We want a robot vacuum that also mops, with its own charging dock, for people in flats with hard floors and a few rugs. Plan on 300,000 a year. It has to clean in orderly rows, find its way home in a dark room, and get the dust along skirting boards. It has to get under sofas with 110 mm of room, and its hard body must turn inside a 380 mm gap; soft parts may reach further. Robot and dock together should stay under 4.5 kg without the wall adapter.

Ratings are 10 kPa suction, 14.4 V and 70 W, with at least 50 minutes at full power and a full recharge overnight, say 8 hours. It should drive at 0.3 m/s, cross 20 mm door thresholds, stop at stairs and stop when someone picks it up. It needs room for at least 0.4 L of dust and 0.2 L of water; allow 0.4 kg for what's in there. It mustn't drip when parked. Owners should be able to empty it and clear out hair without tools. The dock has to fit in 150 x 140 mm of floor and 110 mm of height, and take our stock adapter: 20 V, 1.2 A, 5.5 x 2.1 mm barrel plug.

We're a plastics moulding and appliance assembly shop. Our moulds can have sliding cores but not unscrewing ones. Line labour is short, so things should go in with short straight pushes, and no job should need three hands.

# The design

**What has to share 110 mm of height**

The robot must map in the dark, so I compare a camera with a spinning laser scanner. The camera keeps the roof flat but needs light. The scanner needs a turret, and I have the height for it. In the nose I stack a 38 mm battery pack, the main board at 56 mm and the scanner from 65 to 94 mm. With its guard the robot is 98 mm high, while the rim of the body stops at 82.

The body is round, 340 mm across, with both drive wheels on its diameter, so it can turn on the spot without sweeping a corner into a chair leg. A single caster carries the nose. The weight must therefore stay ahead of the wheels even when the bin is full. The pack gives 0.41 kg x 79 mm = 32 kg mm in front. Behind, the fan gives 0.15 x 121 = 18 and the bin's contents, centred 41 mm back, 0.4 x 41 = 16. That nearly balances. The scanner, board and bumper then stand against the mop, pump and empty bin. Which side wins isn't shown: the caster's load with a full bin must be summed over all pieces and tested, and a light nose needs ballast. A pack in the tail would lose this balance and take the fan's place.

**The dirt's short way**

The roller lies between the wheels and throws dirt through a 45 degree wall into the bin just behind it. The fan sits behind the bin's filter, so it only sees clean air. A bin drawn out at the tail would compete with the mop and the exhaust, so mine lifts out through a lid that opens 100 degrees.

Inside, the bin's section is about 42 cm². The dust room is 125 mm wide, which gives 0.53 L, or 0.49 L less the filter. The tank beside it is 67 mm wide, which gives 0.28 L, or 0.27 L less the notch over the water socket and the cover's lip. If the inlet blocks, 10 kPa on the 95 x 125 mm lid is 119 N. That force holds the lid down, and the same suction presses the seal's wing onto the wall.

Gravity feed to the mop would drip on the floor while the robot is parked. I use a small pump behind a check valve that opens at 3 kPa.

The roller is 140 mm long, far narrower than the body, so a side brush at the right front has to bring in the dirt on that side. Its long tuft sweeps a radius of 86 mm. That reaches 61 mm past the rim and just over the near corner of the roller's mouth.

The roller's housing swings about two stubs 41 mm ahead of the roller. It rises 5 mm on a rug and rides on skids, which set the bristles 1 mm into the floor. A fixed housing would lose that setting whenever the body pitches. A soft folded bellows joins it to the sloping wall. The motor turns 9,500 rpm at 12 V, so it gives about 12 mN m per amp. At the 3 A limit and 7.3:1 that is 0.26 N m before losses, against 0.05 N m rated drag and the 0.21 N m peak I allow.

**Wheels that follow the floor**

Each 70 mm wheel sits on an arm pivoted 68 mm ahead of its axle, with 27 mm of drop. A spring pulling 16 N, 40 mm above the pivot, puts 16 x 40 / 68 = 9 N on the tyre with the wheel up. As the wheel drops, the spring slackens and its lever shrinks to about 9 mm, so near full drop little more than the arm's own weight is left for grip. A rigid axle would lift a wheel as soon as the belly rode on a sill.

The arm is also the gear case. Three spur stages (12:44, 12:50 and 12:47) give 59.8:1. At 0.3 m/s the wheel turns 82 rpm and the motor 4,900, under its free 5,600. A peak of 0.65 N m asks 10.9 mN m of the motor plus losses. At about 20 mN m per amp, the 1 A limit allows it; that the motor gives it before stalling must be confirmed from its data.

The most loaded teeth carry 0.65 N m / 18.8 mm = 35 N. On a 5 mm face at module 0.8, with a form factor of 0.3, that is 29 MPa. Acetal yields at about 60 MPa, so it takes 29 in short peaks; for how many is to be tested. With half of a 4.2 kg robot on one wheel, the inner bush sees 21 x 22.9 / 13.4 = 36 N from the weight, or 1 MPa on its 6 x 6 mm. Arms, covers and hoods are PA6-GF30, because they hold the gear centres and the pivots.

**Large mouldings that must meet**

At this volume nearly every structural piece is moulded. The chassis, shell and bumper are PC-ABS, and the bin is clear PC so the owner sees how full it is once the lid is open. Draft is 0.6 degrees where nothing else is needed. All the holes in each of the shell's two fields run parallel, so one slide per side can pull them. Threads are formed by the screws, since I have no unscrewing cores. Contacts and the bumper's spring are stamped; the drive wheels' axles and the caster's stem are headed.

Two big mouldings can differ by about 0.3% in length. The mop carrier's two pilots stand 230 mm apart, so they could miss by 0.7 mm. One is round and locates; the other is a thin blade that only stops rotation. The bumper's strip has six countersunk screws for the same problem: one seat is round and five are slots 1.8 mm longer.

**Wires, assembly and service**

The main board lies over the battery bay, with most of its plugs near the edges. Leads to the tail run between the wheel hoods and the rim. The pump's plug has three ways with the middle one empty, so it can't go into the side brush's header beside it.

The chassis takes the caster, wheel arms, hoods, pump, fan and roller housing, then board and scanner. Eight screws from below close the shell. Bumper, battery, roller and side brush follow, then bin, lid and front panel. The roller needs a small sideways shift on its way in, and the lid a small rearward one.

The roller's guard opens with two pinch latches, and the caster's wheel pulls out with its axle.

**Check against the brief**

- Height 98 mm under 110, hard body 340 mm in a 380 mm gap: met.
- Mass: budget 4.0 kg with the dock; adding up the pieces gives about 3.5 kg dry. Under 4.5 kg: met.
- Dust 0.49 L for 0.4 asked, water 0.27 L for 0.2: met. The bin's 0.4 kg load hangs on a folding handle; its strength sideways is modest and is to be tested.
- Suction: the fan is rated 10 kPa; at the roller, to be tested.
- Power: the fan takes 55 of the 70 W, which is tight for the rest. Roller, wheels and side brush need 8 W at their shafts, scanner and pump 3 W. The 4 W left is unlikely to cover motor losses and electronics, so these must be summed, and a thriftier fan found if they don't fit. To be tested.
- Run time: 14.4 V x 5.2 Ah = 75 Wh, or 64 minutes at 70 W against 50. Met with a new pack.
- Recharge: 5.2 / 1.1 A = 4.7 of the 8 hours, plus the taper. Met on paper; the taper is to be tested.
- Speed 0.3 m/s: met by the gearing on a full pack, with 7,800 rpm free for 4,900 needed. Near empty, at about 12 V, the motor's free speed is only 14% above what it needs, so that end is to be tested under load.
- Threshold of 20 mm: to be tested, and my main doubt. From standstill, 0.5 N m would lift 0.5 / 0.0316 = 16 N per wheel over the edge, 32 N for both, while the full robot weighs 41 N. The caster's share, a run-up or an oblique approach would have to do the rest. I can't count on those, so each wheel's peak is 20.5 x 0.0316 = 0.65 N m. The 1 A limit allows that, but a smooth press fit of the axle gear wouldn't: about 10 MPa on 5 x 7 mm, at a friction of 0.2, holds 0.55 N m when new and less as the acetal relaxes. The gear therefore sits on a hexagon, 4.3 mm across its flats. Each flat bears on half its width, 1.24 mm, and most at the edge: 650 / (2 x 1.24² x 7) = 30 MPa, half of acetal's yield. The teeth carry 29 MPa, and their life is to be tested. So is the tyres' grip: a square edge asks a friction of 31.6 / 15 = 2.1, more than a plain tyre gives, so the lugs must hook it; if they slip, they must be deeper or the wheels larger.
- Stairs: the front sensors look 23 mm ahead of the caster's contact, so the robot must brake at 0.3² / (2 x 0.023) = 2 m/s² plus reaction time. Each 10 ms of that uses 3 mm, so the delay must be worked out. There is no brake, only shorted motors. To be tested. The tail has no such sensors, so the robot may only reverse over floor it has just crossed.
- Pick-up: a switch lets go at 21 of the wheel's 27 mm of drop. Met.
- Mapping and homing in the dark, orderly rows and edge cleaning: provided for, to be tested in rooms.
- No drips: valve provided, to be tested.
- No tools: met for bin, filter, roller and caster, and on paper for the side brush. A screw would need a driver, so the brush's soft hub clips onto the motor's shaft. To come off, its lip must rise 0.16 mm over the shaft's corners, which stretches the sleeve by 4%. At a modulus of about 20 MPa, 1.7 mm of wall and 4 mm of length pull with 20 x 0.04 x 1.7 x 4 = 5.4 N round the sleeve, or 34 N outward. On the lip's 30 degree flanks, at a friction of 0.3, that takes a pull of about 36 N, which a hand can give. How firmly it holds is to be tested.
- Dock 130 x 121 x 95 mm, within 150 x 140 x 110, with the stock plug's socket: met for the dock itself. The plug enters at its right end and needs room beside it, where 20 mm of the width is left. How far does yours stick out? If further, the socket must move.
- Moulds with slides only: met. The side brush's low, soft lip is stripped off its core.
- Short straight pushes on the line: missed for the roller and the lid, which shift on the way, and for the wheel springs, which are stretched and hooked on. Straight paths would need a new roller coupling, lid hinge and spring mounting; can you accept these three jobs as they are? Whether every job can do with two hands is to be tested.

Two points stay open. The wheel gear cases have no rubbing seals, so fine hair can work in over time, behind screws; their axles need seals. The mop doesn't lift, so it must be unclipped before the robot crosses rugs. Is that acceptable to you, or must I add a lift?

The model that follows has none of the three straight paths: its roller and lid still shift on their way in, and its wheel springs are hooked on.

design.py (build123d, millimetres) builds the pieces and their assembly, and ends with product, the parts list, where each made piece names the folder of its shop programs. Its other words: bodies: what moves as one, the first standing still; joins: how the copies of a body hold; joints: a tree, each at 0 in the pose drawn; stops: copies that meet at the end of a range; couples: gears, screws, belts and cables; followers: pushed along until they touch; rolls: how it runs on the floor; springs: their two ends; cables: drawn only; order: each copy with the way it comes from, and how far; show: about six seconds of the product at work; along: threaded on before the wire is fixed; bends: pressed aside as the other moves; limbs: a latch, tab or flap that bends as part of its piece; yearly: how many are made in a year; spec: the ratings, loads, sizes and flows of such a product; drives: what moves each axis; tools: tool points with their payload. Part 1 of 5:

FILE: design.py
"""Robot vacuum and mop with its charging dock. x points forward, y left, z up; the origin is on the floor under the robot's centre."""

import functools
import math

from build123d import *


DRAFT = 0.6  # degrees, on every moulded wall that names no other
SIDES = (1, -1)  # left, right
PILOT, CLEAR, BOSS = 2.3, 3.2, 5.6  # for 2.9 thread-forming screws
PILOT_S, CLEAR_S, BOSS_S = 1.75, 2.4, 4.6  # for 2.2 thread-forming screws
BARB, HOOK_T, HOOK_W = 0.6, 1.2, 8  # snap hooks

# Skin
RADIUS, HEIGHT = 170, 98
SKIRT_Z, CREST_Z, DECK_Z, DECK_UNDER = 24, 82, 78.6, 76.1
SKIN_OUT = [(RADIUS, SKIRT_Z), (167.7, 72, 80), (165.2, CREST_Z, 1.5), (162.5, CREST_Z, 1), (158.5, DECK_Z, 2), (0, DECK_Z)]
SKIN_IN = [(167, SKIRT_Z), (164.7, 71.7, 60), (163.3, 78.4), (162.1, 78.4), (159.4, DECK_UNDER), (0, DECK_UNDER)]
SHELL_END, BUMPER_END, END_ROUND = -7, 0.5, 3  # the two sides of the bumper's gap at the crest, and the round of its upper corners
DECK_FRONT_R, LIP_R = 148, 153
FIELD_ANGLE, FIELD_STEP, FIELD_COLUMNS = 162.3, 0.857, 47  # degrees from the nose to the first column of holes, and between columns
FIELD_Z, FIELD_PITCH, FIELD_ROWS, FIELD_HOLE, DIMPLE = 51, 3, 9, 1.5, 0.6
FIELD_PULL = 135  # the holes of a field are parallel, for its slide
FIELD_OPEN = {-1: (8, 20), 1: (3, 33)}  # columns that go through: before the speaker on the right, the exhaust on the left
PANEL_R, PANEL_Z, PANEL_T, SEAM_X, SEAM = 154.5, 81, 2.3, 67.8, 0.6
PANEL_UNDER, PANEL_PARTING = PANEL_Z - PANEL_T, PANEL_Z - 0.8
NOTCH_W, NOTCH_D = 24, 1.5
SCOOP_X, SCOOP_L, SCOOP_D = -152.3, 11, 3  # a hollow in the deck lets a fingertip under the lid's notch
HINGE_X, HINGE_Y, HINGE_Z, HINGE_W, HINGE_PIN, LID_OPEN = 74, 58.5, 76.5, 10, 4, 100
HINGE_NECK, HINGE_LUG, HINGE_FOOT, HINGE_POCKET = (10.3, 15.8), 7.3, (-24, -10), 0.5
MAGNET_D, MAGNET_H, LID_MAGNET, KEEPER_T = 10, 3, (-137, 0, 74.9), 0.5
LATCH_X, LATCH_Y, LATCH_ROOT, LATCH_Z, LATCH_OPEN = 22, 17, 45.2, 72.3, 6  # the bin's latch
PANEL_HOOKS, PANEL_CATCH_Z = [(90, 104), (126, 62)], 69
KEY_X, KEY_L, KEY_W, KEY_SPAN, KEY_SEAT = 129, 34, 14, 17, 77.7
TURRET_X, TURRET_R, TURRET_HOLE, CAP_R, CAP_T = 67, 33.4, 40, 32.3, 0.4
SLOT_Z, SLOT_H, POST_W, POST_ANGLE = 88.2, 8.4, 4, 120
GUARD_FOOT, GUARD_EAR, TURRET_TILT, TURRET_FINGER, TURRET_LEVER = 72.8, 1.5, 1.3, 38.6, 19  # the guard rocks back on its front ears onto a switch
SHOULDER_D, COLLAR_D, TURRET_SPRING_D, TURRET_WIRE = 4, 6.6, 8.2, 0.5
BAND_Z, BAND_ANGLE, STRIP_T, STRIP_R = 31, 79, 1.7, 158
STRIP_SCREWS, STRIP_SCREW_R = (-66, -48, -27, 27, 48, 66), 165.6
STRIP_DATUM, STRIP_SLOT = STRIP_SCREWS[2], 1.8  # one screw locates the strip; the seats of the others are so much longer along the rim
STRIP_SHORT = (0.25, 0.1)  # degrees of room for its length, at the left and the right end
BUMP, BUMP_PEG, NOSE_PEG, FLANK_PEG = 4, 4, (156, 0), (58, 146)
BUMP_FLANK, BUMP_SWAY = 5.2, 2  # hit from one side, the bumper swings about the far peg: that end's travel, and the nose's sway
EYE_Z, EYE_W, EYE_H = 62, 52, 10  # the nose window
STRIKER_X, STRIKER_Y, STRIKER_Z, STRIKER_W = 148, 54.6, 58.5, 7

# Chassis: its rim is a circle set back by the bumper's travel
FLOOR_Z, FLOOR_TOP, LEDGE_Z, LEDGE_TOP, SEAT_Z = 10, 13.2, 26, 28.5, 30
RIM_R, RIM_IN, FLOOR_R, BEVEL_R, RIM_Z, SILL_Z = 162.4, 159.8, 138, 151, 75.8, 33
REAR_X, REAR_R, REAR_IN, COLLAR_Z = -18, 163.2, 159.9, 70
TOWER_Z, TOWERS = 66, [(114, 84), (114, -84), (-56, 140), (-56, -140), (-86, 115), (-86, -115), (-93.5, 74), (-146, -42)]
CLIFF_R, CLIFF_ANGLES, CLIFF_L, CLIFF_W, CLIFF_H = 156.3, (-55, -18, 18, 55), 15, 6, 14
WALL_SENSOR_ANGLE, WALL_SENSOR_W, SNOUT = -73.5, 9.2, (4, 9.2)
LEAF_X, LEAF_Z, LEAF_T, LEAF_H, LEAF_L, LEAF_TAB, LEAF_SCREW = 157.3, 43, 0.35, 5, 93.5, 26, (151, 9)
PAD_X, PAD_Y, PAD_L, PAD_W, PAD_T, PAD_SCREW_X, PAD_SEAT = 122, 33, 13, 12, 0.4, 110.5, 19

# Battery, main board and lidar
BAY_X0, BAY_X1, BAY_Y, BAY_Z, BAY_ROOF = 59, 99, 70, 51, 53.6
BATTERY = (38, 135, 38)
COVER_T, COVER_SCREWS = 2, [(x, s * y) for x, y in ((62, 75.6), (62, 93.5), (95, 77.5)) for s in SIDES]  # two of them flank each of the roller's stubs
BOARD_Z, BOARD_T = 56, 1.6
BOARD_TOP = BOARD_Z + BOARD_T
BOARD_EDGE = [(68, 92), (106, 92), (106, 75), (130, 75), (143, 61), (143, 38), (151, 28)]  # the left half
BOARD_TONGUE, BOARD_RESTS = (24, -17, 34), [(60, -13), (60, 30)]  # under the lidar: its rear end and its two sides
VANE_SCREW, VANE_FOOT, RECEIVER = (141, 13), 1.5, (147, 4.2)
BOARD_SCREWS, BOARD_PEGS = [(x, s * y) for x, y in ((112, 60), VANE_SCREW) for s in SIDES], [(76, s * 60) for s in SIDES]
BATTERY_LEAD, BATTERY_SLOT, PAD_LEADS, LEAD_HOLE = (76, -25), (16, 9), (113, 19), 8
BATTERY_PLUG, BATTERY_PINS = (86.7, -60), 10  # its middle
LIDAR_Z, LIDAR_R, LIDAR_TOP, LIDAR_POSTS = 65, 29.5, 93.7, [(x, s * y) for x, y in ((63.5, 44), (95, 36)) for s in SIDES]
LIDAR_MOTOR, LIDAR_MOTOR_ANGLE, BELT_Z, BELT_D, BELT_R, PULLEY_R = 42, -130, 70, 1.5, 27.5, 5.5

# Subminiature lever microswitch
SWITCH_L, SWITCH_H, SWITCH_T, SWITCH_PINS, SWITCH_KNEE, SWITCH_HOLE = 12.8, 6.5, 5.8, (-5.08, 0, 5.08), 9, 1.2
SWITCH_HINGE, LEVER_L, LEVER_T, LEVER_FREE = (-5.4, 0.3), 10.8, 0.3, 25  # it trips at about 15 degrees

# Drive wheels
WHEEL_R, WHEEL_W, TRACK, RIM_D, LUGS = 35, 18, 236, 60, 20
ARM_Y, ARM_RISE, PIVOT_X, PIVOT_Z, DROP = 128.5, 20, 68, 28.5, 23  # the arm's inner face, and the slope of its row of gears
PINION, SHIFT = 12, 0.3
WHEEL_STAGES = [(0.8, 47), (0.6, 50), (0.5, 44)]  # module and wheel's teeth, from the axle to the motor
GEAR_U = [sum(m * (z + PINION) / 2 for m, z in WHEEL_STAGES[:k]) for k in range(4)]
CASE_R, NOSE_R, CASE_WALL, CASE_BASE, CASE_H, CASE_COVER = 22, 12.5, 1.9, 2, 12.6, 1.8
PIN_SEAT, PIN_SLOT = 2.04, 0.2  # the gear pins' seats in the cover; the first gear's is so much longer along the row
CASE_EARS = [(-23.6, 0), (30, -18.8), (44, 20)]  # the last one carries the spring
WELL_X0, WELL_X1, WELL_X2, WELL_Y0, WELL_Y1, WELL_Y2 = -37.5, 72.5, 48.5, 103, 131, 145.5
HOOD_Z, HOOD_WALL, HOOD_SCREWS = 75.7, 2.2, [(-44.5, 110), (-44.5, 130), (79.5, 113)]
SPRING_Y, SPRING_X, SPRING_D, SPRING_WIRE, SPRING_PEG = 134.3, -32, 6.5, 0.8, 4
SPRING_MOUTH = 5.2  # between a hook's tip and the coil, so that it passes over the arm's boss
SHELF_Z, SHELF_X = 57, -2  # the arm's upper stop
DROP_SWITCH, DROP_LEVER = (-31.3, 142, 36.5), 9.5  # the middle of its face, and its lever's angle on the cam
CAM_ANGLES, CAM_FALL, STOP_LUG_Y, STOP_X = (181, 158.5, 154.5), 3, 138, -25.8  # about the pivot: the cam's start, the end of its dwell and the end of its ramp

# Caster
CASTER_X, CASTER_R, CASTER_W, TRAIL, FORK_R, FORK_RIM, SOCKET_Z = 128, 11, 15, 6, 19.5, 8, 28
STEM_D, STEM_HEAD_Z, STEM_TOP, STEM_GROOVE = 4, 24, 42, 3.2
CASTER_AXLE, CASTER_AXLE_L, CASTER_BARB = 2.5, 20, 0.2

# Roller
ROLLER_X, ROLLER_R, ROLLER_L, CORE_D, CORE_WALL, SLEEVE_L, CHEVRON = 20, 20, 140, 22, 4, 136, 4
ROLLER_Z = ROLLER_R - 1  # the guard's skids ride on the floor, and the bristles press 1 mm on it
TUFT_D, TUFT_PITCH, TUFT_COUNT, TUFT_ROOT = 2.5, 5, 27, 7.3
ROLLER_TURN = 45
HOUSING_Y, HOUSING_R, HOUSING_RIM, END_WALL = 80, 23.7, -14.8, 4
FLOAT_X, FLOAT, SINK, TAIL, STUB_D, STUB_L, END_PLATE = 61, 7, 2, 25, 4, 6.5, 2  # degrees that the housing rises and sinks; its arms' tails meet the stops
END_SCREWS = [(-17, -8.5), (17.5, -8.5)]
ROLLER_MODULE, ROLLER_STAGES, ROLLER_LEAN = 0.8, [(14, 28), (12, 44)], 62
ROLLER_U = [sum(ROLLER_MODULE * (a + b) / 2 for a, b in ROLLER_STAGES[:k]) for k in range(3)]
ROLLER_CASE_R = (14.3, 20.7, 12.8)
MOUTH_X0, MOUTH_X1, MOUTH_Y0, MOUTH_Y1 = -9, 56.5, -90, 97.5
THROAT_X, THROAT_W = -1.6, 52
RAMP_IN, RAMP_OUT, RAMP_BIN = 43, 46.1, 48.2  # heights at x = 0 of the three 45 degree faces between roller and bin
GUARD_HOOK_Y, GUARD_CATCH, GUARD_BARB = 45, -3, 0.8
PINCH_X, PINCH_Y, PINCH_T, PINCH_GAP, PINCH_Z = (24, 31), 30, 1.7, 3.6, (-11, 8)  # the guard's two pinch latches

# Side brush
BRUSH_X, BRUSH_Y, BRUSH_Z, HUB_D, BRUSH_GROOVE = 100, -106, 7, 21, 6.5
BRUSH_ARMS = [[(0, 0), (19, -8)], [(3, -4), (-0.5, -21), (-8, -33.5)]]
TUFT_TIPS = [(51, -22), (-35.5, -78)]
BRUSH_MOTOR, BRUSH_LUGS = (-8, 18), [(8.5, 14), (-15.5, 2.5)]

# Bin, air and water
BIN_X0, BIN_X1, BIN_Y, BIN_TOP, BIN_WALL, BIN_DRAFT, BIN_STEP = -82, 18, 99.5, 72, 2.3, 1, -12.6
DIVIDER_Y, DIVIDER_T, FILL_AT, FILL_D, OUTLET_AT = -29, 2, (-45, -65), 14, (-70, -65)
BIN_HINGE_X, BIN_HINGE_Y, KNUCKLE, BIN_PIN, BIN_LID_OPEN = 20.7, (-18, 75), 7, 2, 185
BIN_HEEL, BIN_HINGE_RIB = 5.5, 40  # how far below the pin a heel meets the wall, and how far its rib runs over the lid
BIN_PIN_SEAT = BIN_PIN - 0.01  # the knurl of the pin bites into it
BIN_CATCH_Y, BIN_CATCH_Z, BIN_CATCH_PAD, BIN_CATCH_OPEN = 56, 61, 2, 6
HANDLE_X, HANDLE_Y, HANDLE_Z, HANDLE_L, HANDLE_T, HANDLE_UP = (-73, 9), -35, 76.2, 59, 4.2, 90  # the inner faces of its legs, and its axis
HANDLE_STOP_T = 4
FLAP, FLAP_X, FLAP_ROOT, FLAP_PEGS, FLAP_SLOT, FLAP_OPEN = (26, 56, 0.5), 7, 8, (-20, 0, 20), (3.8, 2.4), 60  # length, width and thickness; its upper edge; its bonded strip
FLAP_Y, SOCKET_RING, SPIGOT_D = 1, 14, 4.3
VENT_Y, VENT_Z, VENT_W, VENT_H = 4, 29, 42, 20
FILTER_Y, FILTER = 12, (10, 72, 50)
FAN_X, FAN_Y, FAN_Z, FAN_AIM, FAN_LUG_R, FAN_LUG_ANGLES, FAN_LUG_Z = -121, 10, 46, 120, 44, (48, 145, 270), 52
DUCT_TOP, DUCT_FACE, DUCT_SCREWS = 44, -83.3, [(-103, -23.5), (-103, 38.5)]
FAN_MOUTH_X, FAN_MOUTH = 41, (-37, -15)  # the outlet, from the fan's axis
EXHAUST_ANGLE, EXHAUST_W, FOAM_R, FOAM, FOAM_Z = 147, 73.8, 151, (10, 73, 44), 32.6  # the foam is squeezed between sill, walls and deck
SPEAKER_R, SPEAKER_D = 161, 28
PUMP_X, PUMP_Y, PUMP_Z, PUMP_SPAN = -116, -66, 26.5, 26
DRIPS = [(-97, 57), (-94, -46)]
HALL_SPOTS, HALL_CHIP = [(-89, 84), (-127, -54)], 5.7  # the screws of the bin's and the mop's sensor, and the chip's place beside its screw

# Mop
MOP_R, MOP_X, MOP_Y, MOP_Z, MOP_FLOOR, MOP_LIP = 168.5, -51, 144, 3, 6, 6.2
BUTTON_X, BUTTON_Z, BUTTON_L, BUTTON_H, CATCH_Y, CATCH_T = -70.5, 14.5, 22, 11, 139, 1.6
CATCH_KNEE, CATCH_ANGLE, CATCH_FREE, CATCH_ROOT, CATCH_BARB = 12, 33, 10, 9, 1.3  # the leaf behind each button
CATCH_SWING = 1.2  # a pressed button also moves forward
MOP_RAMP, MOP_RAMP_Y = [(-57, 1), (-46, 9.6)], 137  # its front edge rides up a threshold
MOP_BLISTERS = [(180, 9, 13), (165, 3, 11), (195, 3, 11)]  # round the tail: bearing, width and height
MOP_PILOT, MOP_BLADE, MOP_PILOT_Z = 6.9, (6.7, 2.4), 19  # the round pilot and the flat one at their tips, and their height
MOP_PAD_T, MOP_MAGNET = 3.5, (HALL_SPOTS[1][0], HALL_SPOTS[1][1] + HALL_CHIP)

# Dock
DOCK_W, DOCK_D, DOCK_H, DOCK_X, DOCK_R, DOCK_WALL = 130, 121, 95, 195, 23.7, 3
DOCK_FRONT = DOCK_X + 24 - DOCK_D
FOOT_D, FOOT_T, DOCK_RIM, TONGUE_Z, TONGUE_WALL = 12, 0.8, 3.3, 7.5, 1.8
WINDOW_Z0, WINDOW_Z1, WINDOW_END, WINDOW_CORNER, WINDOW_T = 29.5, 91, 186.5, 6, 1.3
JACK_Z, JACK_HOLE = 14, 11
DOCK_BOARD_X, DOCK_BOARD_Z, DOCK_BOARD = 201.5, 6, (116, 66)
DOCK_TOWERS, DOCK_TOWER_Z, DOCK_FEET = [(185, 47), (185, -47)], 74, [(x, s * 46) for x in (114, 204) for s in SIDES]
CONTACT_X, CONTACT_SEAT, CONTACT_W, CONTACT_T, CONTACT_LEAD_Z = 182, 10, 7, 0.6, 22
BEAM_PITCH, BAFFLE_W, BAFFLE_SCREWS = 4, 42, [(-26, EYE_Z), (26, EYE_Z)]


# Sketches and features that the pieces share

def polar(r, angle, x=0, y=0):
    return x + r * math.cos(math.radians(angle)), y + r * math.sin(math.radians(angle))


def turn(point, angle):
    return polar(math.hypot(*point), math.degrees(math.atan2(point[1], point[0])) + angle)


def slope(height, draft=DRAFT):
    return height * math.tan(math.radians(draft))


def outline(*corners):
    """A polygon; a third number at a corner is its radius."""
    area = sum(a[0] * b[1] - b[0] * a[1] for a, b in zip(corners, corners[1:] + corners[:1]))
    with BuildSketch() as sketch:
        Polygon(*[c[:2] for c in corners[::1 if area > 0 else -1]], align=None)
        for x, y, radius in (c for c in corners if len(c) > 2 and c[2]):
            fillet(sketch.vertices().sort_by_distance((x, y, 0))[0], radius)
    return sketch.sketch


def rect(x0, x1, y0, y1, r=0):
    return outline((x0, y0, r), (x1, y0, r), (x1, y1, r), (x0, y1, r))


def oblong(length, width, x=0, y=0, r=0):
    return rect(x - length / 2, x + length / 2, y - width / 2, y + width / 2, r)


def stadium(length, width, x=0, y=0, angle=0):
    with BuildSketch() as sketch:
        with Locations((x, y)):
            SlotOverall(length, width, rotation=angle)
    return sketch.sketch


def hexagon(flats):
    return outline(*[polar(flats / math.sqrt(3), 60 * k) for k in range(6)])


def hull(*circles):
    """The outline round a row of circles (x, y, radius)."""
    with BuildSketch() as sketch:
        for x, y, r in circles:
            with Locations((x, y)):
                Circle(r)
        for (x0, y0, r0), (x1, y1, r1) in zip(circles, circles[1:]):
            way = math.degrees(math.atan2(y1 - y0, x1 - x0))
            open_ = math.degrees(math.acos((r0 - r1) / math.hypot(x1 - x0, y1 - y0)))
            add(outline(polar(r0, way + open_, x0, y0), polar(r0, way - open_, x0, y0), polar(r1, way - open_, x1, y1), polar(r1, way + open_, x1, y1)))
    return sketch.sketch


def prism(sketch, z0, z1, draft=DRAFT):
    """The sketch at z0, extruded to z1 and narrowing on the way by its draft."""
    face = sketch.face()
    solid = extrude(face if face.normal_at().Z > 0 else -face, abs(z1 - z0), taper=draft, mode=Mode.PRIVATE).solid()
    return Pos(0, 0, z0) * (solid if z1 > z0 else solid.mirror(Plane.XY))


def block(x0, x1, y0, y1, z0, z1, draft=0):
    return prism(rect(x0, x1, y0, y1), z0, z1, draft)


def peg(d, z0, z1, x=0, y=0, draft=0):
    """A round feature from its root z0 to its tip z1, d across at the tip."""
    plane, high = Plane((x, y, z0), z_dir=(0, 0, z1 - z0)), abs(z1 - z0)
    return Solid.make_cone(d / 2 + slope(high, draft), d / 2, high, plane) if draft else Solid.make_cylinder(d / 2, high, plane)


def rod(d, start, end):
    way = Vector(end) - Vector(start)
    return Solid.make_cylinder(d / 2, way.length, Plane(start, z_dir=way))


def rib(a, b, z0, z1, thick=1.3):
    """A drafted wall from point a to point b, thick at its tip z1."""
    root, way = thick + 2 * slope(abs(z1 - z0)), math.degrees(math.atan2(b[1] - a[1], b[0] - a[0]))
    return Pos((a[0] + b[0]) / 2, (a[1] + b[1]) / 2) * Rot(0, 0, way) * prism(oblong(math.dist(a, b) + root, root), z0, z1)


def turned(*corners):
    """A section of (radius, z) corners, revolved about z."""
    return revolve(Plane.XZ * outline(*corners), Axis.Z, mode=Mode.PRIVATE).solid()


def along_y(sketch, y0, y1, draft=0):
    """A sketch in x and z, extruded from y0 to y1."""
    return Plane.XZ.location * prism(sketch, -y0, -y1, draft)


def along_x(sketch, x0, x1, draft=0):
    """A sketch in y and z, extruded from x0 to x1."""
    return Plane.YZ.location * prism(sketch, x0, x1, draft)


def both(*solids):
    """Features of the left side, and their mirror images on the right."""
    return [*solids, *(s.mirror(Plane.XZ) for s in solids)]


def above_ramp(height):
    """All that lies above the 45 degree face which passes x = 0 at this height."""
    return along_y(outline((-60, height - 60), (60, height + 60), (-60, height + 60)), -120, 120)


def on_ramp(height, x):
    return Plane((x, 0, height + x), x_dir=(1, 0, 1), z_dir=(-1, 0, 1)).location


def pilot(x, y, mouth, end, d=PILOT, draft=0):
    """The cored hole for a thread-forming screw, with its lead-in."""
    way = math.copysign(1, end - mouth)
    return Pos(x, y, mouth) * turned((0, -0.1 * way), (d / 2 + 0.45, -0.1 * way), (d / 2, 0.35 * way), (d / 2 - slope(abs(end - mouth), draft), end - mouth), (0, end - mouth))


def countersink(x, y, z, head, d, through):
    """The seat of a countersunk screw that goes in from below."""
    return Pos(x, y, z) * turned((0, -0.1), (head / 2 + 0.1, -0.1), (d / 2 + slope(through), (head - d) / 2 - slope(through)), (d / 2, through + 0.1), (0, through + 0.1))


def countersunk_slot(z, head, d, through, longer):
    """The same seat, drawn out along y."""
    mouth = lambda across: stadium(across + longer, across, angle=90)
    return prism(mouth(head + 0.2), z - 0.1, z + (head - d) / 2 + 0.1, 45) + prism(mouth(d + 2 * slope(through)), z, z + through + 0.1)


def tower(x, y, foot, top):
    """A hollow post whose screw goes in from below: its body, and what is cored out of it."""
    return peg(9.8, foot + 1, top, x, y, DRAFT), [peg(6.2, foot - 1, top - 2, x, y, DRAFT), peg(CLEAR, top - 3, top + 1, x, y)]


def hook(root, catch, barb=BARB):
    """A snap hook that grows along z from root; its inner face is x = 0 and its square barb, at height catch, points to +x."""
    way = math.copysign(1, catch - root)
    tip = catch + 2.2 * way
    section = outline((-HOOK_T - 0.3, root), (0.15, root), (0, catch), (barb, catch), (barb - 0.02, catch + 0.5 * way), (-0.3, tip), (-HOOK_T, tip))
    return along_y(section, -HOOK_W, HOOK_W) & block(-4, 4, -HOOK_W / 2, HOOK_W / 2, root, tip + way, DRAFT)


def hook_window(face, catch):
    """The core that forms a hook's barb reaches through the plate, from its far face."""
    return block(-0.05 - slope(abs(catch - face)), 2.2, -HOOK_W / 2 - 0.3, HOOK_W / 2 + 0.3, face, catch, DRAFT)


def lever_tip(angle):
    """The outer corner of a microswitch's lever: along the switch, and out from its face."""
    return polar(LEVER_T / 2, angle + 90, *polar(LEVER_L, angle, *SWITCH_HINGE))


def lead_in(d, z, way, x=0, y=0, size=0.4):
    """The chamfer at the mouth of a bore that runs from z in this direction."""
    return Pos(x, y, z) * turned((0, -0.1 * way), (d / 2 + size + 0.1, -0.1 * way), (d / 2 - 0.1, (size + 0.1) * way), (0, (size + 0.1) * way))


def teeth(module, count, shift=0, gap_first=False):
    """A spur gear's outline, 20 degree involute, with a tooth or a gap on +x."""
    pitch, pressure = module * count / 2, math.radians(20)
    base, root, tip = pitch * math.cos(pressure), pitch + module * (shift - 1.25), pitch + module * (shift + 0.95)
    thick = module * (math.pi / 2 + 2 * shift * math.tan(pressure) - 0.12)
    involute = lambda a: math.tan(a) - a
    half = lambda r: math.degrees(thick / 2 / pitch + involute(pressure) - involute(math.acos(min(base / r, 1))))
    low, step = max(base, root), 360 / count
    edges = []
    for k in range(count):
        at = step * (k + gap_first / 2)
        for side in SIDES:
            edges.append(Edge.make_three_point_arc(*[polar(r, at + side * half(r)) for r in (low, (low + tip) / 2, tip)]))
            if low > root:
                edges.append(Edge.make_line(polar(root, at + side * half(root)), polar(low, at + side * half(low))))
        edges.append(Edge.make_line(polar(tip, at - half(tip)), polar(tip, at + half(tip))))
        edges.append(Edge.make_line(polar(root, at + half(root)), polar(root, at + step - half(root))))
    return Face(Wire(edges))


def folded(corners, thick, radius):
    """The section of a bent strip whose underside runs through the corners toward +x; radius is the inside of every bend."""
    ways = [(Vector(b) - Vector(a)).normalized() for a, b in zip(corners, corners[1:])]
    under, over = [], []
    for corner, a, b in zip(corners, ways[:1] + ways, ways + ways[-1:]):
        normal = Vector(-a.Y - b.Y, a.X + b.X) * (thick / (1 + a.dot(b)))
        bent, up = a.dot(b) < 0.999, a.cross(b).Z > 0
        under.append((*corner, bent * (radius + thick * up)))
        over.append((corner[0] + normal.X, corner[1] + normal.Y, bent * (radius + thick * (not up))))
    return outline(*under, *over[::-1])


# The skin: upper shell, bumper, lid, front panel, key and turret

@functools.cache
def skin():
    with BuildPart() as shell:
        add(turned((0, SKIRT_Z), *SKIN_OUT))
        add(turned((0, SKIRT_Z), *SKIN_IN), mode=Mode.SUBTRACT)
    return shell.part.solid()


def shell_cutaway():
    """The front half of the rim, which the bumper takes."""
    with BuildSketch() as front:
        add(rect(SHELL_END, RADIUS + 10, -RADIUS - 10, RADIUS + 10))
        Circle(DECK_FRONT_R - 0.1, mode=Mode.SUBTRACT)
    return prism(front.sketch, CREST_Z + 1, SKIRT_Z - 1)


def field_way(side):
    """The direction in which one field's holes are cored."""
    return Vector(polar(1, side * FIELD_PULL))


def field_holes(side):
    """Staggered rows with clipped corners: holes where air or sound passes, dimples elsewhere."""
    (r0, z0), (r1, z1, _) = SKIN_OUT[:2]
    within = lambda column, row, first, last: min(column - first, last - column) >= max(abs(row) - 2, 0)
    pin, pins = {depth: prism(hexagon(FIELD_HOLE), 1, -depth, 0) for depth in (DIMPLE, 4.4)}, []  # six-sided pins
    for row in range(-(FIELD_ROWS // 2), FIELD_ROWS // 2 + 1):
        z = FIELD_Z + row * FIELD_PITCH
        for column in range(row % 2, FIELD_COLUMNS, 2):
            if within(column, row, 0, FIELD_COLUMNS - 1):
                mouth = Vector(*polar(r0 + (r1 - r0) * (z - z0) / (z1 - z0), side * (FIELD_ANGLE - FIELD_STEP * column)), z)
                depth = 4.4 if within(column, row, *FIELD_OPEN[side]) else DIMPLE
                pins.append(Plane(mouth, x_dir=(0, 0, 1), z_dir=field_way(side)).location * pin[depth])
    return pins


def hinge_slots():
    """For each arm's neck and foot, and ahead of the cradle the way in for its lugs."""
    return both(*[block(HINGE_X + x0, HINGE_X + x1, HINGE_Y - half, HINGE_Y + half, DECK_Z + 1, HINGE_Z - 6, DRAFT)
                  for x0, x1, half in ((HINGE_FOOT[0] - 1, 6, HINGE_W / 2 + 0.35), (4, 9, HINGE_LUG + 0.4))])


def bin_latch():
    """A deep leaf before the bin, whose nose lies over the bin's lug; a fingernail pushes it forward."""
    return [block(LATCH_X - 1.05, LATCH_X + 1.05, LATCH_Y - 5, LATCH_ROOT + 1, DECK_Z, COLLAR_Z - 3, DRAFT), block(BIN_X1 + 0.3, LATCH_X, LATCH_Y - 4.5, LATCH_Y + 6, DECK_Z, LATCH_Z)]


def bin_notches():
    """Room beside the bin's bay for the hinges and the catch of its lid."""
    hinges = [block(BIN_X1 - 1, BIN_HINGE_X + 3.6, y - KNUCKLE - 0.8, y + KNUCKLE + 0.8, COLLAR_Z - 4, DECK_Z + 1, DRAFT) for y in BIN_HINGE_Y]
    return [*hinges, block(BIN_X0 - 5, BIN_X0 + 1, BIN_CATCH_Y - 7, BIN_CATCH_Y + 7, COLLAR_Z - 4, DECK_Z + 1, DRAFT)]


@functools.cache
def shell_blank():
    with BuildPart() as shell:
        add(skin())
        add(shell_cutaway(), mode=Mode.SUBTRACT)
        # bosses, hinge cradles, catch walls and ribs under the deck
        add([peg(BOSS, DECK_UNDER + 1, TOWER_Z, x, y, DRAFT) for x, y in TOWERS])
        add(both(block(HINGE_X - 4.2, HINGE_X + 4.2, HINGE_Y - HINGE_LUG - 1, HINGE_Y + HINGE_LUG + 1, DECK_UNDER + 1, HINGE_Z - 4.1, DRAFT)))
        add(both(*[rib((HINGE_X - 14.5, y), (HINGE_X + 10, y), DECK_UNDER + 1, HINGE_Z - 5, 1.3) for y in (HINGE_Y - HINGE_LUG - 1.15, HINGE_Y + HINGE_LUG + 1.15)]))
        add([peg(MAGNET_D + 3, DECK_UNDER + 1, LID_MAGNET[2] - 1.4, *LID_MAGNET[:2]), block(BIN_X1 + 1, LATCH_X + 3, LATCH_ROOT - 1, LATCH_ROOT + 2.2, DECK_UNDER + 1, COLLAR_Z - 3, DRAFT)])
        add(both(*[block(x - 6, x + 6, y + 0.2, y + 2.2, DECK_UNDER + 1, PANEL_CATCH_Z + 0.05, DRAFT) for x, y in PANEL_HOOKS]))
        add(both(rib((BIN_X0 - 1.7, 0), (BIN_X0 - 1.7, BIN_Y + 1.7), DECK_UNDER + 1, COLLAR_Z, 1.8), rib((BIN_X0 - 1.7, BIN_Y + 1.7), (WELL_X0 - 4, BIN_Y + 1.7), DECK_UNDER + 1, COLLAR_Z, 1.8),
                 rib((BIN_X1 + 1.7, 0), (BIN_X1 + 1.7, BIN_Y - 1), DECK_UNDER + 1, COLLAR_Z - 3, 1.8), rib((BIN_X1 + 1.7, 46), (54, 46), DECK_UNDER + 1, 71, 1.5)))
        add([rib((BIN_X0 - 1.7, y), (x, y), DECK_UNDER + 1, COLLAR_Z, 1.5) for x, y in ((-143, -62), (-151, -30))])
        add(block(KEY_X - KEY_L / 2 - 4, DECK_FRONT_R - 3, -KEY_W / 2 - 4, KEY_W / 2 + 4, DECK_UNDER + 1, DECK_UNDER - 0.6))
        add(prism(oblong(SCOOP_L + 3.4, NOTCH_W + 3.4, SCOOP_X, 0, 5), DECK_UNDER + 0.5, DECK_UNDER - SCOOP_D + 0.5, 20))
        add(prism(oblong(SCOOP_L, NOTCH_W, SCOOP_X, 0, 4), DECK_Z + 0.1, DECK_Z - SCOOP_D, 20), mode=Mode.SUBTRACT)
        add(Pos(FAN_X, FAN_Y) * Rot(0, 0, FAN_AIM) * block(FAN_MOUTH_X - 2.4, FAN_MOUTH_X - 0.6, FAN_MOUTH[0] - 0.2, FAN_MOUTH[1] + 0.2, DECK_UNDER + 1, FAN_Z + 18.1, DRAFT))  # shuts the exhaust's chamber over the fan
        # openings for bin, turret, key, hinge arms, magnet, latch and hooks
        add(prism(rect(BIN_X0 - 0.6, BIN_X1 + 0.6, -BIN_Y - 0.6, BIN_Y + 0.6, 6.6), DECK_Z + 1, DECK_UNDER - 1, 0), mode=Mode.SUBTRACT)
        add([*bin_notches(), peg(2 * TURRET_HOLE, DECK_UNDER - 1, DECK_Z + 1, TURRET_X)], mode=Mode.SUBTRACT)
        add(prism(stadium(KEY_L + 2.6, KEY_W + 4.4, KEY_X - 0.9), DECK_Z + 1, KEY_SEAT, 0), mode=Mode.SUBTRACT)
        add([peg(7, DECK_UNDER - 2, DECK_Z, KEY_X + s * KEY_SPAN / 2) for s in SIDES], mode=Mode.SUBTRACT)
        add(hinge_slots(), mode=Mode.SUBTRACT)
        cradle = stadium(12, HINGE_PIN + 0.2, HINGE_X, HINGE_Z - HINGE_PIN / 2 + 6, 90)
        add(both(along_y(cradle, HINGE_Y - HINGE_LUG - 0.3, HINGE_Y + HINGE_LUG + 0.3)), mode=Mode.SUBTRACT)
        add([peg(MAGNET_D + 0.1, DECK_Z + 1, LID_MAGNET[2], *LID_MAGNET[:2], DRAFT), block(BIN_X1 - 1, LATCH_X + 4.5, LATCH_Y - 6, LATCH_ROOT, DECK_Z + 1, LATCH_Z),
             block(BIN_X1 - 1, LATCH_X + 4.6, LATCH_Y - 6.2, LATCH_ROOT + 0.1, COLLAR_Z - 4, LATCH_Z, DRAFT)], mode=Mode.SUBTRACT)
        add(bin_latch())
        add(both(*[block(x - 4.3, x + 4.3, y - 2.6, y + 0.2, DECK_Z + 1, DECK_UNDER - 0.1) for x, y in PANEL_HOOKS]), mode=Mode.SUBTRACT)
        add([pilot(x, y, TOWER_Z, DECK_UNDER) for x, y in TOWERS], mode=Mode.SUBTRACT)
    return shell.part


def make_upper_shell():
    with BuildPart() as shell:
        add(shell_blank())
        add(field_holes(1) + field_holes(-1), mode=Mode.SUBTRACT)
    return shell.part


def band_sector(z0, z1, grow=0):
    """The stretch of the rim that the bumper's lower strip takes."""
    corner = polar(RADIUS + 8, BAND_ANGLE + grow)
    return prism(outline((*polar(140, BAND_ANGLE + grow),), corner, (RADIUS + 8, corner[1]), (RADIUS + 8, -corner[1]), (corner[0], -corner[1]), (*polar(140, -BAND_ANGLE - grow),)), z0, z1, 2)


def bumper_cutaways():
    """What the skin loses to become the bumper: its rear half, its deck, and the room for the strip."""
    return [block(-RADIUS - 10, BUMPER_END, -RADIUS - 10, RADIUS + 10, CREST_Z + 1, SKIRT_Z - 1, DRAFT), peg(2 * LIP_R, DECK_UNDER, CREST_Z + 1), band_sector(SKIRT_Z - 1, BAND_Z, 0.1)]


def eye_recess(grow=0):
    """The seat of the nose window: what lies outside half the wall."""
    with BuildPart() as recess:
        add(along_x(stadium(EYE_W + 2 * grow, EYE_H + 2 * grow, 0, EYE_Z), RADIUS + 1, RADIUS - 10, 1))
        add(turned((0, SKIRT_Z), (SKIN_OUT[0][0] - 1.2, SKIRT_Z), (SKIN_OUT[1][0] - 1.2, SKIN_OUT[1][1]), (0, SKIN_OUT[1][1])), mode=Mode.SUBTRACT)
    return recess.part.solid()


def eye_aperture():
    return along_x(stadium(EYE_W - 4, EYE_H - 4, 0, EYE_Z), RADIUS + 1, RADIUS - 9, 1)


def make_bumper():
    with BuildPart() as bumper:
        add(skin())
        add(bumper_cutaways(), mode=Mode.SUBTRACT)
        corner = rect(-5, BUMPER_END + END_ROUND, CREST_Z - END_ROUND, CREST_Z + 1) - rect(BUMPER_END - 0.1, 20, CREST_Z - 20, CREST_Z + 0.1, END_ROUND + 0.3)
        add(along_y(corner, -RADIUS, RADIUS), mode=Mode.SUBTRACT)
        # bosses for the strip and strikers for the switches
        with BuildPart(mode=Mode.PRIVATE) as inside:
            add([peg(4.5, CREST_Z - 3, BAND_Z, *polar(STRIP_SCREW_R, angle), DRAFT) for angle in STRIP_SCREWS])
            add(both(block(STRIKER_X + 0.5, RADIUS, STRIKER_Y - 1, STRIKER_Y + 1, CREST_Z - 2, STRIKER_Z, DRAFT),
                     block(STRIKER_X - 0.2, STRIKER_X + 1.6, STRIKER_Y - STRIKER_W / 2, STRIKER_Y + STRIKER_W / 2, CREST_Z - 2, STRIKER_Z, DRAFT)))
            add(turned((0, SKIRT_Z), (168.8, SKIRT_Z), (166.5, 72), (164, 80.5), (158.8, DECK_UNDER + 1), (0, DECK_UNDER + 1)), mode=Mode.INTERSECT)
        add(inside.part)
        add([pilot(*polar(STRIP_SCREW_R, angle), BAND_Z, BAND_Z + 9, PILOT_S) for angle in STRIP_SCREWS], mode=Mode.SUBTRACT)
        add([eye_recess(), eye_aperture()], mode=Mode.SUBTRACT)
    return bumper.part


def make_bumper_window():
    with BuildPart() as window:
        add(eye_recess(-0.1))
        add(turned((0, SKIRT_Z), *SKIN_OUT), mode=Mode.INTERSECT)
    return window.part


STRIP_FACE = [(RADIUS - 0.2, SKIRT_Z), (RADIUS - 0.9, BAND_Z)]


def make_bumper_strip():
    top, boss = SKIRT_Z + STRIP_T, 4.4
    datum, slots = polar(STRIP_SCREW_R, STRIP_DATUM), [Rot(0, 0, angle) * Pos(STRIP_SCREW_R) for angle in STRIP_SCREWS if angle != STRIP_DATUM]
    with BuildPart() as strip:
        add(turned((STRIP_R, SKIRT_Z), *STRIP_FACE, (RADIUS - 2.9, BAND_Z), (RADIUS - 3.1, top), (STRIP_R, top)))
        for s, short in zip(SIDES, STRIP_SHORT):
            add(Rot(0, 0, -s * short) * band_sector(SKIRT_Z - 1, BAND_Z + 1), mode=Mode.INTERSECT)
        # screw seats, and slotted tabs that ride on the chassis's pegs
        root = boss + 2 * slope(BAND_Z - SKIRT_Z - 0.5)
        add([peg(boss, SKIRT_Z + 0.5, BAND_Z, *datum, DRAFT), *[place * prism(stadium(root + STRIP_SLOT, root, angle=90), SKIRT_Z + 0.5, BAND_Z) for place in slots]])
        (x, y), r = FLANK_PEG, BUMP_PEG / 2 + 0.05
        nose = lambda grow: oblong(BUMP + 2 * (r + grow), 2 * (BUMP_SWAY + r + grow), NOSE_PEG[0] + BUMP / 2, 0, 1.5 + grow)
        flank = lambda grow: outline(*[(x + u, y + v, 1.5 + grow) for u, v in ((-r - grow, -r - 0.3 - grow), (BUMP_FLANK + r + grow, -r - 0.3 - grow), (BUMP_FLANK + r + grow, r + 1.8 + grow), (-r - grow, r + 0.7 + grow))])
        add([prism(nose(2), SKIRT_Z, top, 0), *both(prism(flank(2), SKIRT_Z, top, 0))])
        add([prism(nose(0), SKIRT_Z - 1, top + 1, 0), *both(prism(flank(0), SKIRT_Z - 1, top + 1, 0))], mode=Mode.SUBTRACT)  # a side load bears on the far peg alone
        seat = SKIRT_Z, 4.2, CLEAR_S, BAND_Z - SKIRT_Z
        add([countersink(*datum, *seat), *[place * countersunk_slot(*seat, STRIP_SLOT) for place in slots]], mode=Mode.SUBTRACT)
    return strip.part


def top_panel():
    with BuildPart() as panel:
        add(turned((0, PANEL_UNDER), (PANEL_R - 0.05, PANEL_UNDER), (PANEL_R, PANEL_PARTING), (PANEL_R - 0.02, PANEL_Z, 0.7), (0, PANEL_Z)))
        add(peg(2 * TURRET_HOLE, PANEL_UNDER - 1, PANEL_Z + 1, TURRET_X), mode=Mode.SUBTRACT)
    return panel.part


def make_lid():
    with BuildPart() as lid:
        add(top_panel())
        add(along_y(outline((SEAM_X, PANEL_Z + 1), (SEAM_X, PANEL_PARTING), (SEAM_X - 1.8, PANEL_UNDER - 1), (RADIUS, PANEL_UNDER - 1), (RADIUS, PANEL_Z + 1)), -RADIUS, RADIUS), mode=Mode.SUBTRACT)
        scoop = NOTCH_W ** 2 / (8 * NOTCH_D) * 1.4
        add(peg(2 * scoop, PANEL_UNDER - 1, PANEL_Z + 1, -PANEL_R + NOTCH_D - scoop), mode=Mode.SUBTRACT)  # finger notch
        add(peg(2 * scoop - 2, PANEL_UNDER - 0.1, PANEL_PARTING, -PANEL_R + NOTCH_D - scoop, 0, 68), mode=Mode.SUBTRACT)  # its bevelled underside
        add([peg(6, PANEL_UNDER + 0.5, DECK_Z, *polar(PANEL_R - 8, angle)) for angle in (110, 165, 195, 250)])  # rests
        pocket = block(HINGE_X + HINGE_FOOT[0] - 0.1, HINGE_X + HINGE_FOOT[1] + 0.1, HINGE_Y - HINGE_W / 2 - 0.1, HINGE_Y + HINGE_W / 2 + 0.1, PANEL_UNDER - 1, PANEL_UNDER + HINGE_POCKET)
        add([*both(pocket), peg(MAGNET_D + 0.2, PANEL_UNDER - 1, PANEL_UNDER + KEEPER_T, *LID_MAGNET[:2])], mode=Mode.SUBTRACT)  # seats of the hinge arms and the magnet's keeper
    return lid.part


def make_hinge_arm():
    """A gooseneck that lifts the lid over the front panel, until its two lugs meet the deck from below. It is drawn about its pin, x forward and y up."""
    (inner, outer), half, under, stop = HINGE_NECK, HINGE_W / 2, PANEL_UNDER - HINGE_Z, DECK_UNDER - HINGE_Z
    opened, middle, back = Rot(0, 0, LID_OPEN), (inner + outer) / 2, stop - 3
    both_ways = lambda sketch, z: [prism(sketch, 0, s * z) for s in SIDES]
    with BuildPart() as arm:
        add(turned((inner, 0), (inner + slope(half), -half), (outer - slope(half), -half), (outer, 0), (outer - slope(half), half), (inner + slope(half), half)))
        add(Part() + both_ways(outline((-outer - 1, under), (0, under), *[turn(corner, LID_OPEN) for corner in ((-5, back), (-13.6, back), (-outer - 2, 3))], (-outer - 1, -outer - 2)), half + 1), mode=Mode.INTERSECT)
        add(both_ways(opened * outline((-inner - 2, back), (-6, back), (0, -1.9), (0, 1.9), (-inner - 2, 1.2)), half))  # spoke
        add(both_ways(rect(*HINGE_FOOT, under - 2.5, under + HINGE_POCKET), half))
        add([*[peg(HINGE_PIN - 0.1, 0, s * HINGE_LUG, draft=DRAFT) for s in SIDES], opened * block(-13.5, -9, back + 0.1, stop, -HINGE_LUG, HINGE_LUG)])
        core = turned((middle - 0.8, half + 0.1), (middle - 0.7, 1), (middle + 0.7, 1), (middle + 0.8, half + 0.1)) & prism(outline((0, 0), polar(30, 187), polar(30, 264)), half + 1, 0, 1)
        add([core, core.mirror(Plane.XY)], mode=Mode.SUBTRACT)
    return arm.part


def make_front_panel():
    with BuildPart() as panel:
        add(top_panel())
        add(block(-RADIUS, SEAM_X + SEAM, -RADIUS, RADIUS, PANEL_UNDER - 1, PANEL_Z + 1), mode=Mode.SUBTRACT)
        add(prism(stadium(KEY_L + 0.5, KEY_W + 0.5, KEY_X), PANEL_UNDER - 1, PANEL_Z + 1, 0), mode=Mode.SUBTRACT)
        # hooks, and pads on the deck; the panel itself keeps the hinge pins down
        add(both(*[Pos(x, y) * Rot(0, 0, 90) * hook(PANEL_UNDER + 0.5, PANEL_CATCH_Z) for x, y in PANEL_HOOKS]))
        add(both(*[peg(5, PANEL_UNDER + 0.5, DECK_Z, x, y) for x, y in ((76, 120), (110, 75), (130, 35))]))
    return panel.part


def make_key():
    with BuildPart() as key:
        add(prism(stadium(KEY_L, KEY_W), PANEL_UNDER, PANEL_Z + 0.2, 1))
        fillet(key.edges().group_by(Axis.Z)[-1], 0.5)
        add(prism(stadium(KEY_L + 2.2, KEY_W + 4, -0.9), PANEL_UNDER, KEY_SEAT, 0))  # flange
        add(prism(stadium(KEY_L - 3, KEY_W - 3), KEY_SEAT - 1, PANEL_UNDER + 0.7, 0), mode=Mode.SUBTRACT)
        add([peg(4, PANEL_UNDER + 1, BOARD_TOP + 13, s * KEY_SPAN / 2, 0, 2) for s in SIDES])  # plungers, soft enough to take up the housing's scatter without tripping a switch
    return key.part


def turret_slots():
    """Three windows between three posts: one is cored from behind, and one from each side."""
    x, y = polar(TURRET_R - 0.5, POST_ANGLE)
    flank = along_y(rect(x + POST_W / 2 - 0.4, TURRET_R + 6, SLOT_Z - SLOT_H / 2 - 0.1, SLOT_Z + SLOT_H / 2 + 0.1, 1.5), TURRET_R + 3, POST_W / 2, DRAFT)
    return [along_x(oblong(2 * y - POST_W + 1.4, SLOT_H + 0.2, 0, SLOT_Z, 1.5), -TURRET_R - 3, -12, DRAFT), *both(flank)]


def make_turret_guard():
    flange, roof = PANEL_Z - 0.2, HEIGHT - CAP_T
    with BuildPart() as guard:
        add(turned((0, roof), (CAP_R + 0.1, roof), (CAP_R + 0.1, HEIGHT - 0.1), (TURRET_R - 0.1, HEIGHT - 0.1, 0.5), (TURRET_R + 0.1, flange, 1.5), (TURRET_HOLE - 0.5, flange, 0.4), (TURRET_HOLE - 0.4, GUARD_FOOT),
                   (TURRET_HOLE - 2.3, GUARD_FOOT), (TURRET_HOLE - 2.4, flange - 2), (TURRET_R - 1.9, flange - 2), (TURRET_R - 2.1, roof - 2), (0, roof - 2)))
        for x, y in LIDAR_POSTS:  # ears
            root = polar(TURRET_HOLE + 3, math.degrees(math.atan2(y, x - TURRET_X)))
            add(prism(hull((*root, 4.9), (x - TURRET_X, y, 4.3)), GUARD_FOOT, GUARD_FOOT + GUARD_EAR, 0))
            add(peg(SHOULDER_D + 0.3, GUARD_FOOT - 1, GUARD_FOOT + 3, x - TURRET_X, y), mode=Mode.SUBTRACT)
        add(block(-TURRET_FINGER - 0.8, -TURRET_FINGER + 0.8, -2.5, 2.5, GUARD_FOOT, BOARD_TOP + SWITCH_H + lever_tip(TURRET_LEVER)[1], DRAFT))  # the finger on the switch
        add(turret_slots(), mode=Mode.SUBTRACT)
    return guard.part


def make_turret_spring():
    with BuildPart() as spring:
        with BuildSketch():
            Circle(TURRET_SPRING_D / 2)
            Circle(TURRET_SPRING_D / 2 - TURRET_WIRE, mode=Mode.SUBTRACT)
        extrude(amount=GUARD_FOOT - LIDAR_PLATE)
    return spring.part


def make_turret_cap():
    with BuildPart() as cap:
        with BuildSketch():
            Circle(CAP_R)
        extrude(amount=CAP_T)
    return cap.part

# The mop

def mop_outline(inset=0, front=MOP_X):
    with BuildSketch() as plan:
        Circle(MOP_R - inset)
        add(rect(-RADIUS - 5, front, inset - MOP_Y, MOP_Y - inset), mode=Mode.INTERSECT)
        fillet([v for v in plan.vertices() if abs(v.Y) > 100], 4)
    return plan.sketch


def button_windows():
    return both(along_y(stadium(BUTTON_L + 0.7 + CATCH_SWING, BUTTON_H + 0.7, BUTTON_X + CATCH_SWING / 2, BUTTON_Z), MOP_Y + 1, CATCH_Y + 0.8, 1))


def catch_root(longer=0, tight=0):
    """The wedge at the end of a catch's leaf, and its slot in the carrier; x runs along the leaf. The button, in its window, keeps the wedge from lifting."""
    thick = (CATCH_T - tight) / 2 + 0.02 + slope(BUTTON_H)
    return block(-CATCH_FREE - CATCH_ROOT - longer, -CATCH_FREE + longer, -thick, thick, BUTTON_Z + BUTTON_H / 2, BUTTON_Z - BUTTON_H / 2, DRAFT)


def under_mop_ramp():
    (x0, z0), (x1, z1) = MOP_RAMP
    return along_y(outline((x0, z0), (2 * x1 - x0, 2 * z1 - z0), (2 * x1 - x0, z0 - 1), (x0, z0 - 1)), -MOP_Y - 5, MOP_Y + 5)


def mop_pilots():
    """The round one, on the right, locates the carrier; the flat one keeps it from turning, and is free across the robot."""
    (left, right), foot = TOWERS[4:6], MOP_Z + 1
    with BuildPart() as pilots:
        add(peg(MOP_PILOT, foot, MOP_PILOT_Z, *right, DRAFT))
        add(prism(stadium(*[size + 2 * slope(MOP_PILOT_Z - foot) for size in MOP_BLADE], *left), foot, MOP_PILOT_Z))
        chamfer(pilots.edges().group_by(Axis.Z)[-1], 0.5)
        add(peg(3.6, MOP_PILOT_Z + 1, MOP_FLOOR, *right, DRAFT), mode=Mode.SUBTRACT)
    return pilots.part


def make_mop_carrier():
    with BuildPart() as carrier:
        add(prism(mop_outline(), MOP_Z, MOP_LIP, 4))
        add(prism(mop_outline(1.1), MOP_Z + 1, LEDGE_Z, 1.2))
        for angle, wide, top in MOP_BLISTERS:
            add(Rot(0, 0, angle) * Pos(MOP_R - 0.4 - wide / 2) * turned((0, MOP_Z + 1), (wide / 2, MOP_Z + 1), (wide / 2 - 0.15, top, wide / 2.5), (0, top)))
        add(prism(mop_outline(3.6, MOP_X + 15), LEDGE_Z + 1, MOP_FLOOR), mode=Mode.SUBTRACT)
        add(turned((MOP_R - 1.4, SKIRT_Z - 2), (MOP_R + 1, SKIRT_Z - 2), (MOP_R + 1, LEDGE_Z + 1), (MOP_R - 3, LEDGE_Z + 1)), mode=Mode.SUBTRACT)  # a lead-in that clears the shell's skirt
        (x0, z0), (x1, z1) = MOP_RAMP
        add(along_y(outline((x0 - 2, z0), (x0, z0), (x1, z1), (x1 - 3.4, z1), (x0 + 3, MOP_FLOOR), (x0 - 2, MOP_Z + 1)), -MOP_RAMP_Y, MOP_RAMP_Y))
        add(under_mop_ramp(), mode=Mode.SUBTRACT)
        # ribs that bear on the chassis, sockets for the catches, and wells under the drip nozzles
        add([rib((x, -y), (x, y), MOP_Z + 1, FLOOR_Z) for x, y in ((-60, 100), (-72, 100), (-84, 100), (-106, 86), (-117, 72), (-128, 38))])
        add([rib((-60, y), (x, y), MOP_Z + 1, FLOOR_Z - 0.4) for x, y in ((-84, -100), (-117, -72), (-128, -22), (-128, 22), (-117, 72), (-84, 100))])
        seat = Pos(BUTTON_X - CATCH_KNEE, CATCH_Y - CATCH_T / 2) * Rot(0, 0, CATCH_ANGLE)
        add(both(seat * block(-CATCH_FREE - CATCH_ROOT - 2, -CATCH_FREE, -2.9, 4.6, MOP_Z + 1, BUTTON_Z + BUTTON_H / 2, DRAFT)))
        add(both(seat * catch_root(0.4, 0.1), seat * block(-CATCH_FREE - CATCH_ROOT + 1, -CATCH_FREE - 1.8, -1.2, 3.2, LEDGE_Z, MOP_FLOOR, DRAFT)), mode=Mode.SUBTRACT)
        add([peg(9, MOP_Z + 1, FLOOR_Z - 0.5, x, y, DRAFT) for x, y in DRIPS])
        add([peg(6, FLOOR_Z, MOP_Z - 1, x, y, DRAFT) for x, y in DRIPS], mode=Mode.SUBTRACT)
        add(mop_pilots())  # pilots in two of the chassis's towers
        add(peg(MAGNET_D + 3, MOP_Z + 1, MOP_FLOOR + 3, *MOP_MAGNET))
        add(peg(MAGNET_D + 0.1, MOP_FLOOR, MOP_FLOOR + 5, *MOP_MAGNET), mode=Mode.SUBTRACT)
        add([*button_windows(), along_y(outline((MOP_X - 11, LEDGE_Z + 0.5), (MOP_X + 1, LEDGE_Z - 5), (MOP_X + 1, LEDGE_Z + 0.5)), -RADIUS, RADIUS)], mode=Mode.SUBTRACT)
    return carrier.part


@functools.cache
def make_right_mop_catch():
    """The release button and its barbed tongue, on a leaf that follows the carrier's wall rearward. It lies flat, y up, the button toward +z."""
    tip, low, high = LEDGE_TOP + 4.5, BUTTON_Z - BUTTON_H / 2, BUTTON_Z + BUTTON_H / 2
    leaf = Pos(-CATCH_KNEE, 0, -CATCH_T / 2) * Rot(0, -CATCH_ANGLE, 0) * Rot(-90, 0, 0)
    with BuildPart() as catch:
        # plate, tongue and leaf
        add(prism(outline((-CATCH_KNEE - 0.4, low), (4.3, low), (4.3, high), (4, tip, 1), (-4, tip, 1), (-4.3, high), (-CATCH_KNEE - 0.4, high)), -CATCH_T, 0, 0))
        add([leaf * block(-CATCH_FREE - 1, 0.4, -CATCH_T / 2, CATCH_T / 2, low, high), leaf * catch_root()])
        split(bisect_by=Plane.YZ.offset(0.3 - polar(CATCH_FREE + CATCH_ROOT, CATCH_ANGLE, CATCH_KNEE)[0]))
        add(prism(stadium(BUTTON_L, BUTTON_H - 0.1, 0, BUTTON_Z), -CATCH_T, MOP_Y - CATCH_Y - 0.6, 1))
        fillet(catch.edges().group_by(Axis.Z)[-1], 0.8)
        add(prism(stadium(BUTTON_L - 3.2, BUTTON_H - 3.2, 0, BUTTON_Z), -CATCH_T - 1, MOP_Y - CATCH_Y - 2.2, 1), mode=Mode.SUBTRACT)
        add(along_x(outline((LEDGE_TOP + 0.2, -0.5), (LEDGE_TOP + 0.2, CATCH_BARB), (LEDGE_TOP + 0.8, CATCH_BARB), (tip - 0.1, -0.5)), -3, 3))  # barb
    return catch.part


def make_left_mop_catch():
    with BuildPart() as catch:
        add(mirror(make_right_mop_catch(), Plane.YZ, mode=Mode.PRIVATE))
    return catch.part


def make_mop_pad():
    with BuildPart() as pad:  # thicker than its room, so that its pile presses on the floor
        add(prism(mop_outline(7, MOP_RAMP[0][0] - 2.3), 0, MOP_PAD_T, 0))
    return pad.part


# The side brush

def tuft_root(k):
    """Where a tuft leaves its arm, looking along it."""
    end, tip = BRUSH_ARMS[k][-1], TUFT_TIPS[k]
    return Pos(*end, BRUSH_Z) * Rot(0, 0, math.degrees(math.atan2(tip[1] - end[1], tip[0] - end[0])))


def tuft(k):
    reach = math.dist(BRUSH_ARMS[k][-1], TUFT_TIPS[k])
    with BuildPart() as bundle:
        add(rod(3, (-6, 0, 0), (4.5, 0, 0)))
        for spread, short in ((-2.8, 0), (0, 0.8), (2.8, 0.3)):
            start, end = Vector(3.8, spread / 3, 0), Vector(reach - short, spread * 0.75, 1.3 - BRUSH_Z)
            add(Solid.make_cone(1.7, 1.15 + short / 10, (end - start).length, Plane(start, z_dir=end - start)))
    return bundle.part


def make_short_tuft():
    return tuft(0)


def make_long_tuft():
    return tuft(1)


def brush_clip(gap=0):
    """The groove round the corners of the motor's shaft; with a gap, the hub's lip that clips into it."""
    r = BRUSH_GROOVE / 2 + gap
    return turned((r, 18), (r, 19), (r + 0.35, 19.6), (r + 0.35, 17.4))


def make_side_brush():
    with BuildPart() as brush:
        with BuildSketch() as star:
            Circle(HUB_D / 2)
            for arm in BRUSH_ARMS:
                add(hull(*[(x, y, 3.4 - 0.1 * k) for k, (x, y) in enumerate(arm)]))
        add([prism(star.sketch, BRUSH_Z, BRUSH_Z + s * 2.3, 0) for s in SIDES])
        # hub with its hexagon socket, whose soft lip is stripped off the core
        add(peg(HUB_D - 1, BRUSH_Z, 20, draft=1))
        add(turned((5, 21), (5.3, BRUSH_Z + 1), (HUB_D / 2 - 2.5, BRUSH_Z + 1), (HUB_D / 2 - 2.2, 21)), mode=Mode.SUBTRACT)
        add([prism(hexagon(6.2), 21, 12) - brush_clip(0.05), peg(6.2, 0, 10, draft=1)], mode=Mode.SUBTRACT)
        add([tuft_root(k) * rod(3, (-6, 0, 0), (5, 0, 0)) for k in range(2)], mode=Mode.SUBTRACT)
    return brush.part


# The dock

def dock_plan(inset=0):
    """The footprint: round behind the tower, with a bay in its tongue for the caster."""
    side, back, front, bay = DOCK_W / 2 - inset, DOCK_FRONT + DOCK_D - inset, DOCK_FRONT + inset, FORK_R + 3 + inset
    half = [(back, side, 24 - inset), (front, side, 16 - inset), (front, bay, 8 - inset), (CASTER_X + 22 + inset, bay, 12 + inset)]
    return outline(*half, *[(x, -y, r) for x, y, r in half[::-1]])


def dock_tower(inset=0):
    return prism(stadium(DOCK_W - 0.6 - 2 * inset, 2 * (DOCK_R - inset), DOCK_X, 0, 90), DOCK_RIM, DOCK_H - inset)


def dock_body(wall=0):
    """The tower, blended into the tongue; with a wall, the room inside."""
    top = TONGUE_Z - TONGUE_WALL * bool(wall)
    with BuildPart() as body:
        add([dock_tower(wall), block(DOCK_FRONT - 10, DOCK_X + 40, -DOCK_W, DOCK_W, DOCK_RIM, top)])
        fillet([e for e in body.edges().filter_by_position(Axis.Z, top - 0.01, top + 0.01) if abs(e.center().Y) < DOCK_W / 2 + 1 and abs(e.center().X - DOCK_X) < 30], 6 + wall / 2)
        if not wall:
            fillet(body.edges().group_by(Axis.Z)[-1], 1.2)
        add(prism(dock_plan(wall), DOCK_RIM, DOCK_H + 1), mode=Mode.INTERSECT)
        add(along_y(outline((DOCK_FRONT - 1, top - 2.6), (DOCK_FRONT + 15, top + 0.1), (DOCK_FRONT - 1, top + 0.1)), -DOCK_W, DOCK_W), mode=Mode.SUBTRACT)  # ramp
    return body.part


def window_recess(grow=0):
    with BuildPart() as recess:
        low, high, front = WINDOW_Z0 - grow, WINDOW_Z1 + grow, DOCK_X - DOCK_R - 2
        add(along_y(outline((front, low - 0.2), (WINDOW_END + grow, low, WINDOW_CORNER), (WINDOW_END + grow, high, WINDOW_CORNER), (front, high + 0.2)), -DOCK_W / 2 - 1, DOCK_W / 2 + 1))
        add(dock_tower(WINDOW_T), mode=Mode.SUBTRACT)
    return recess.part.solid()
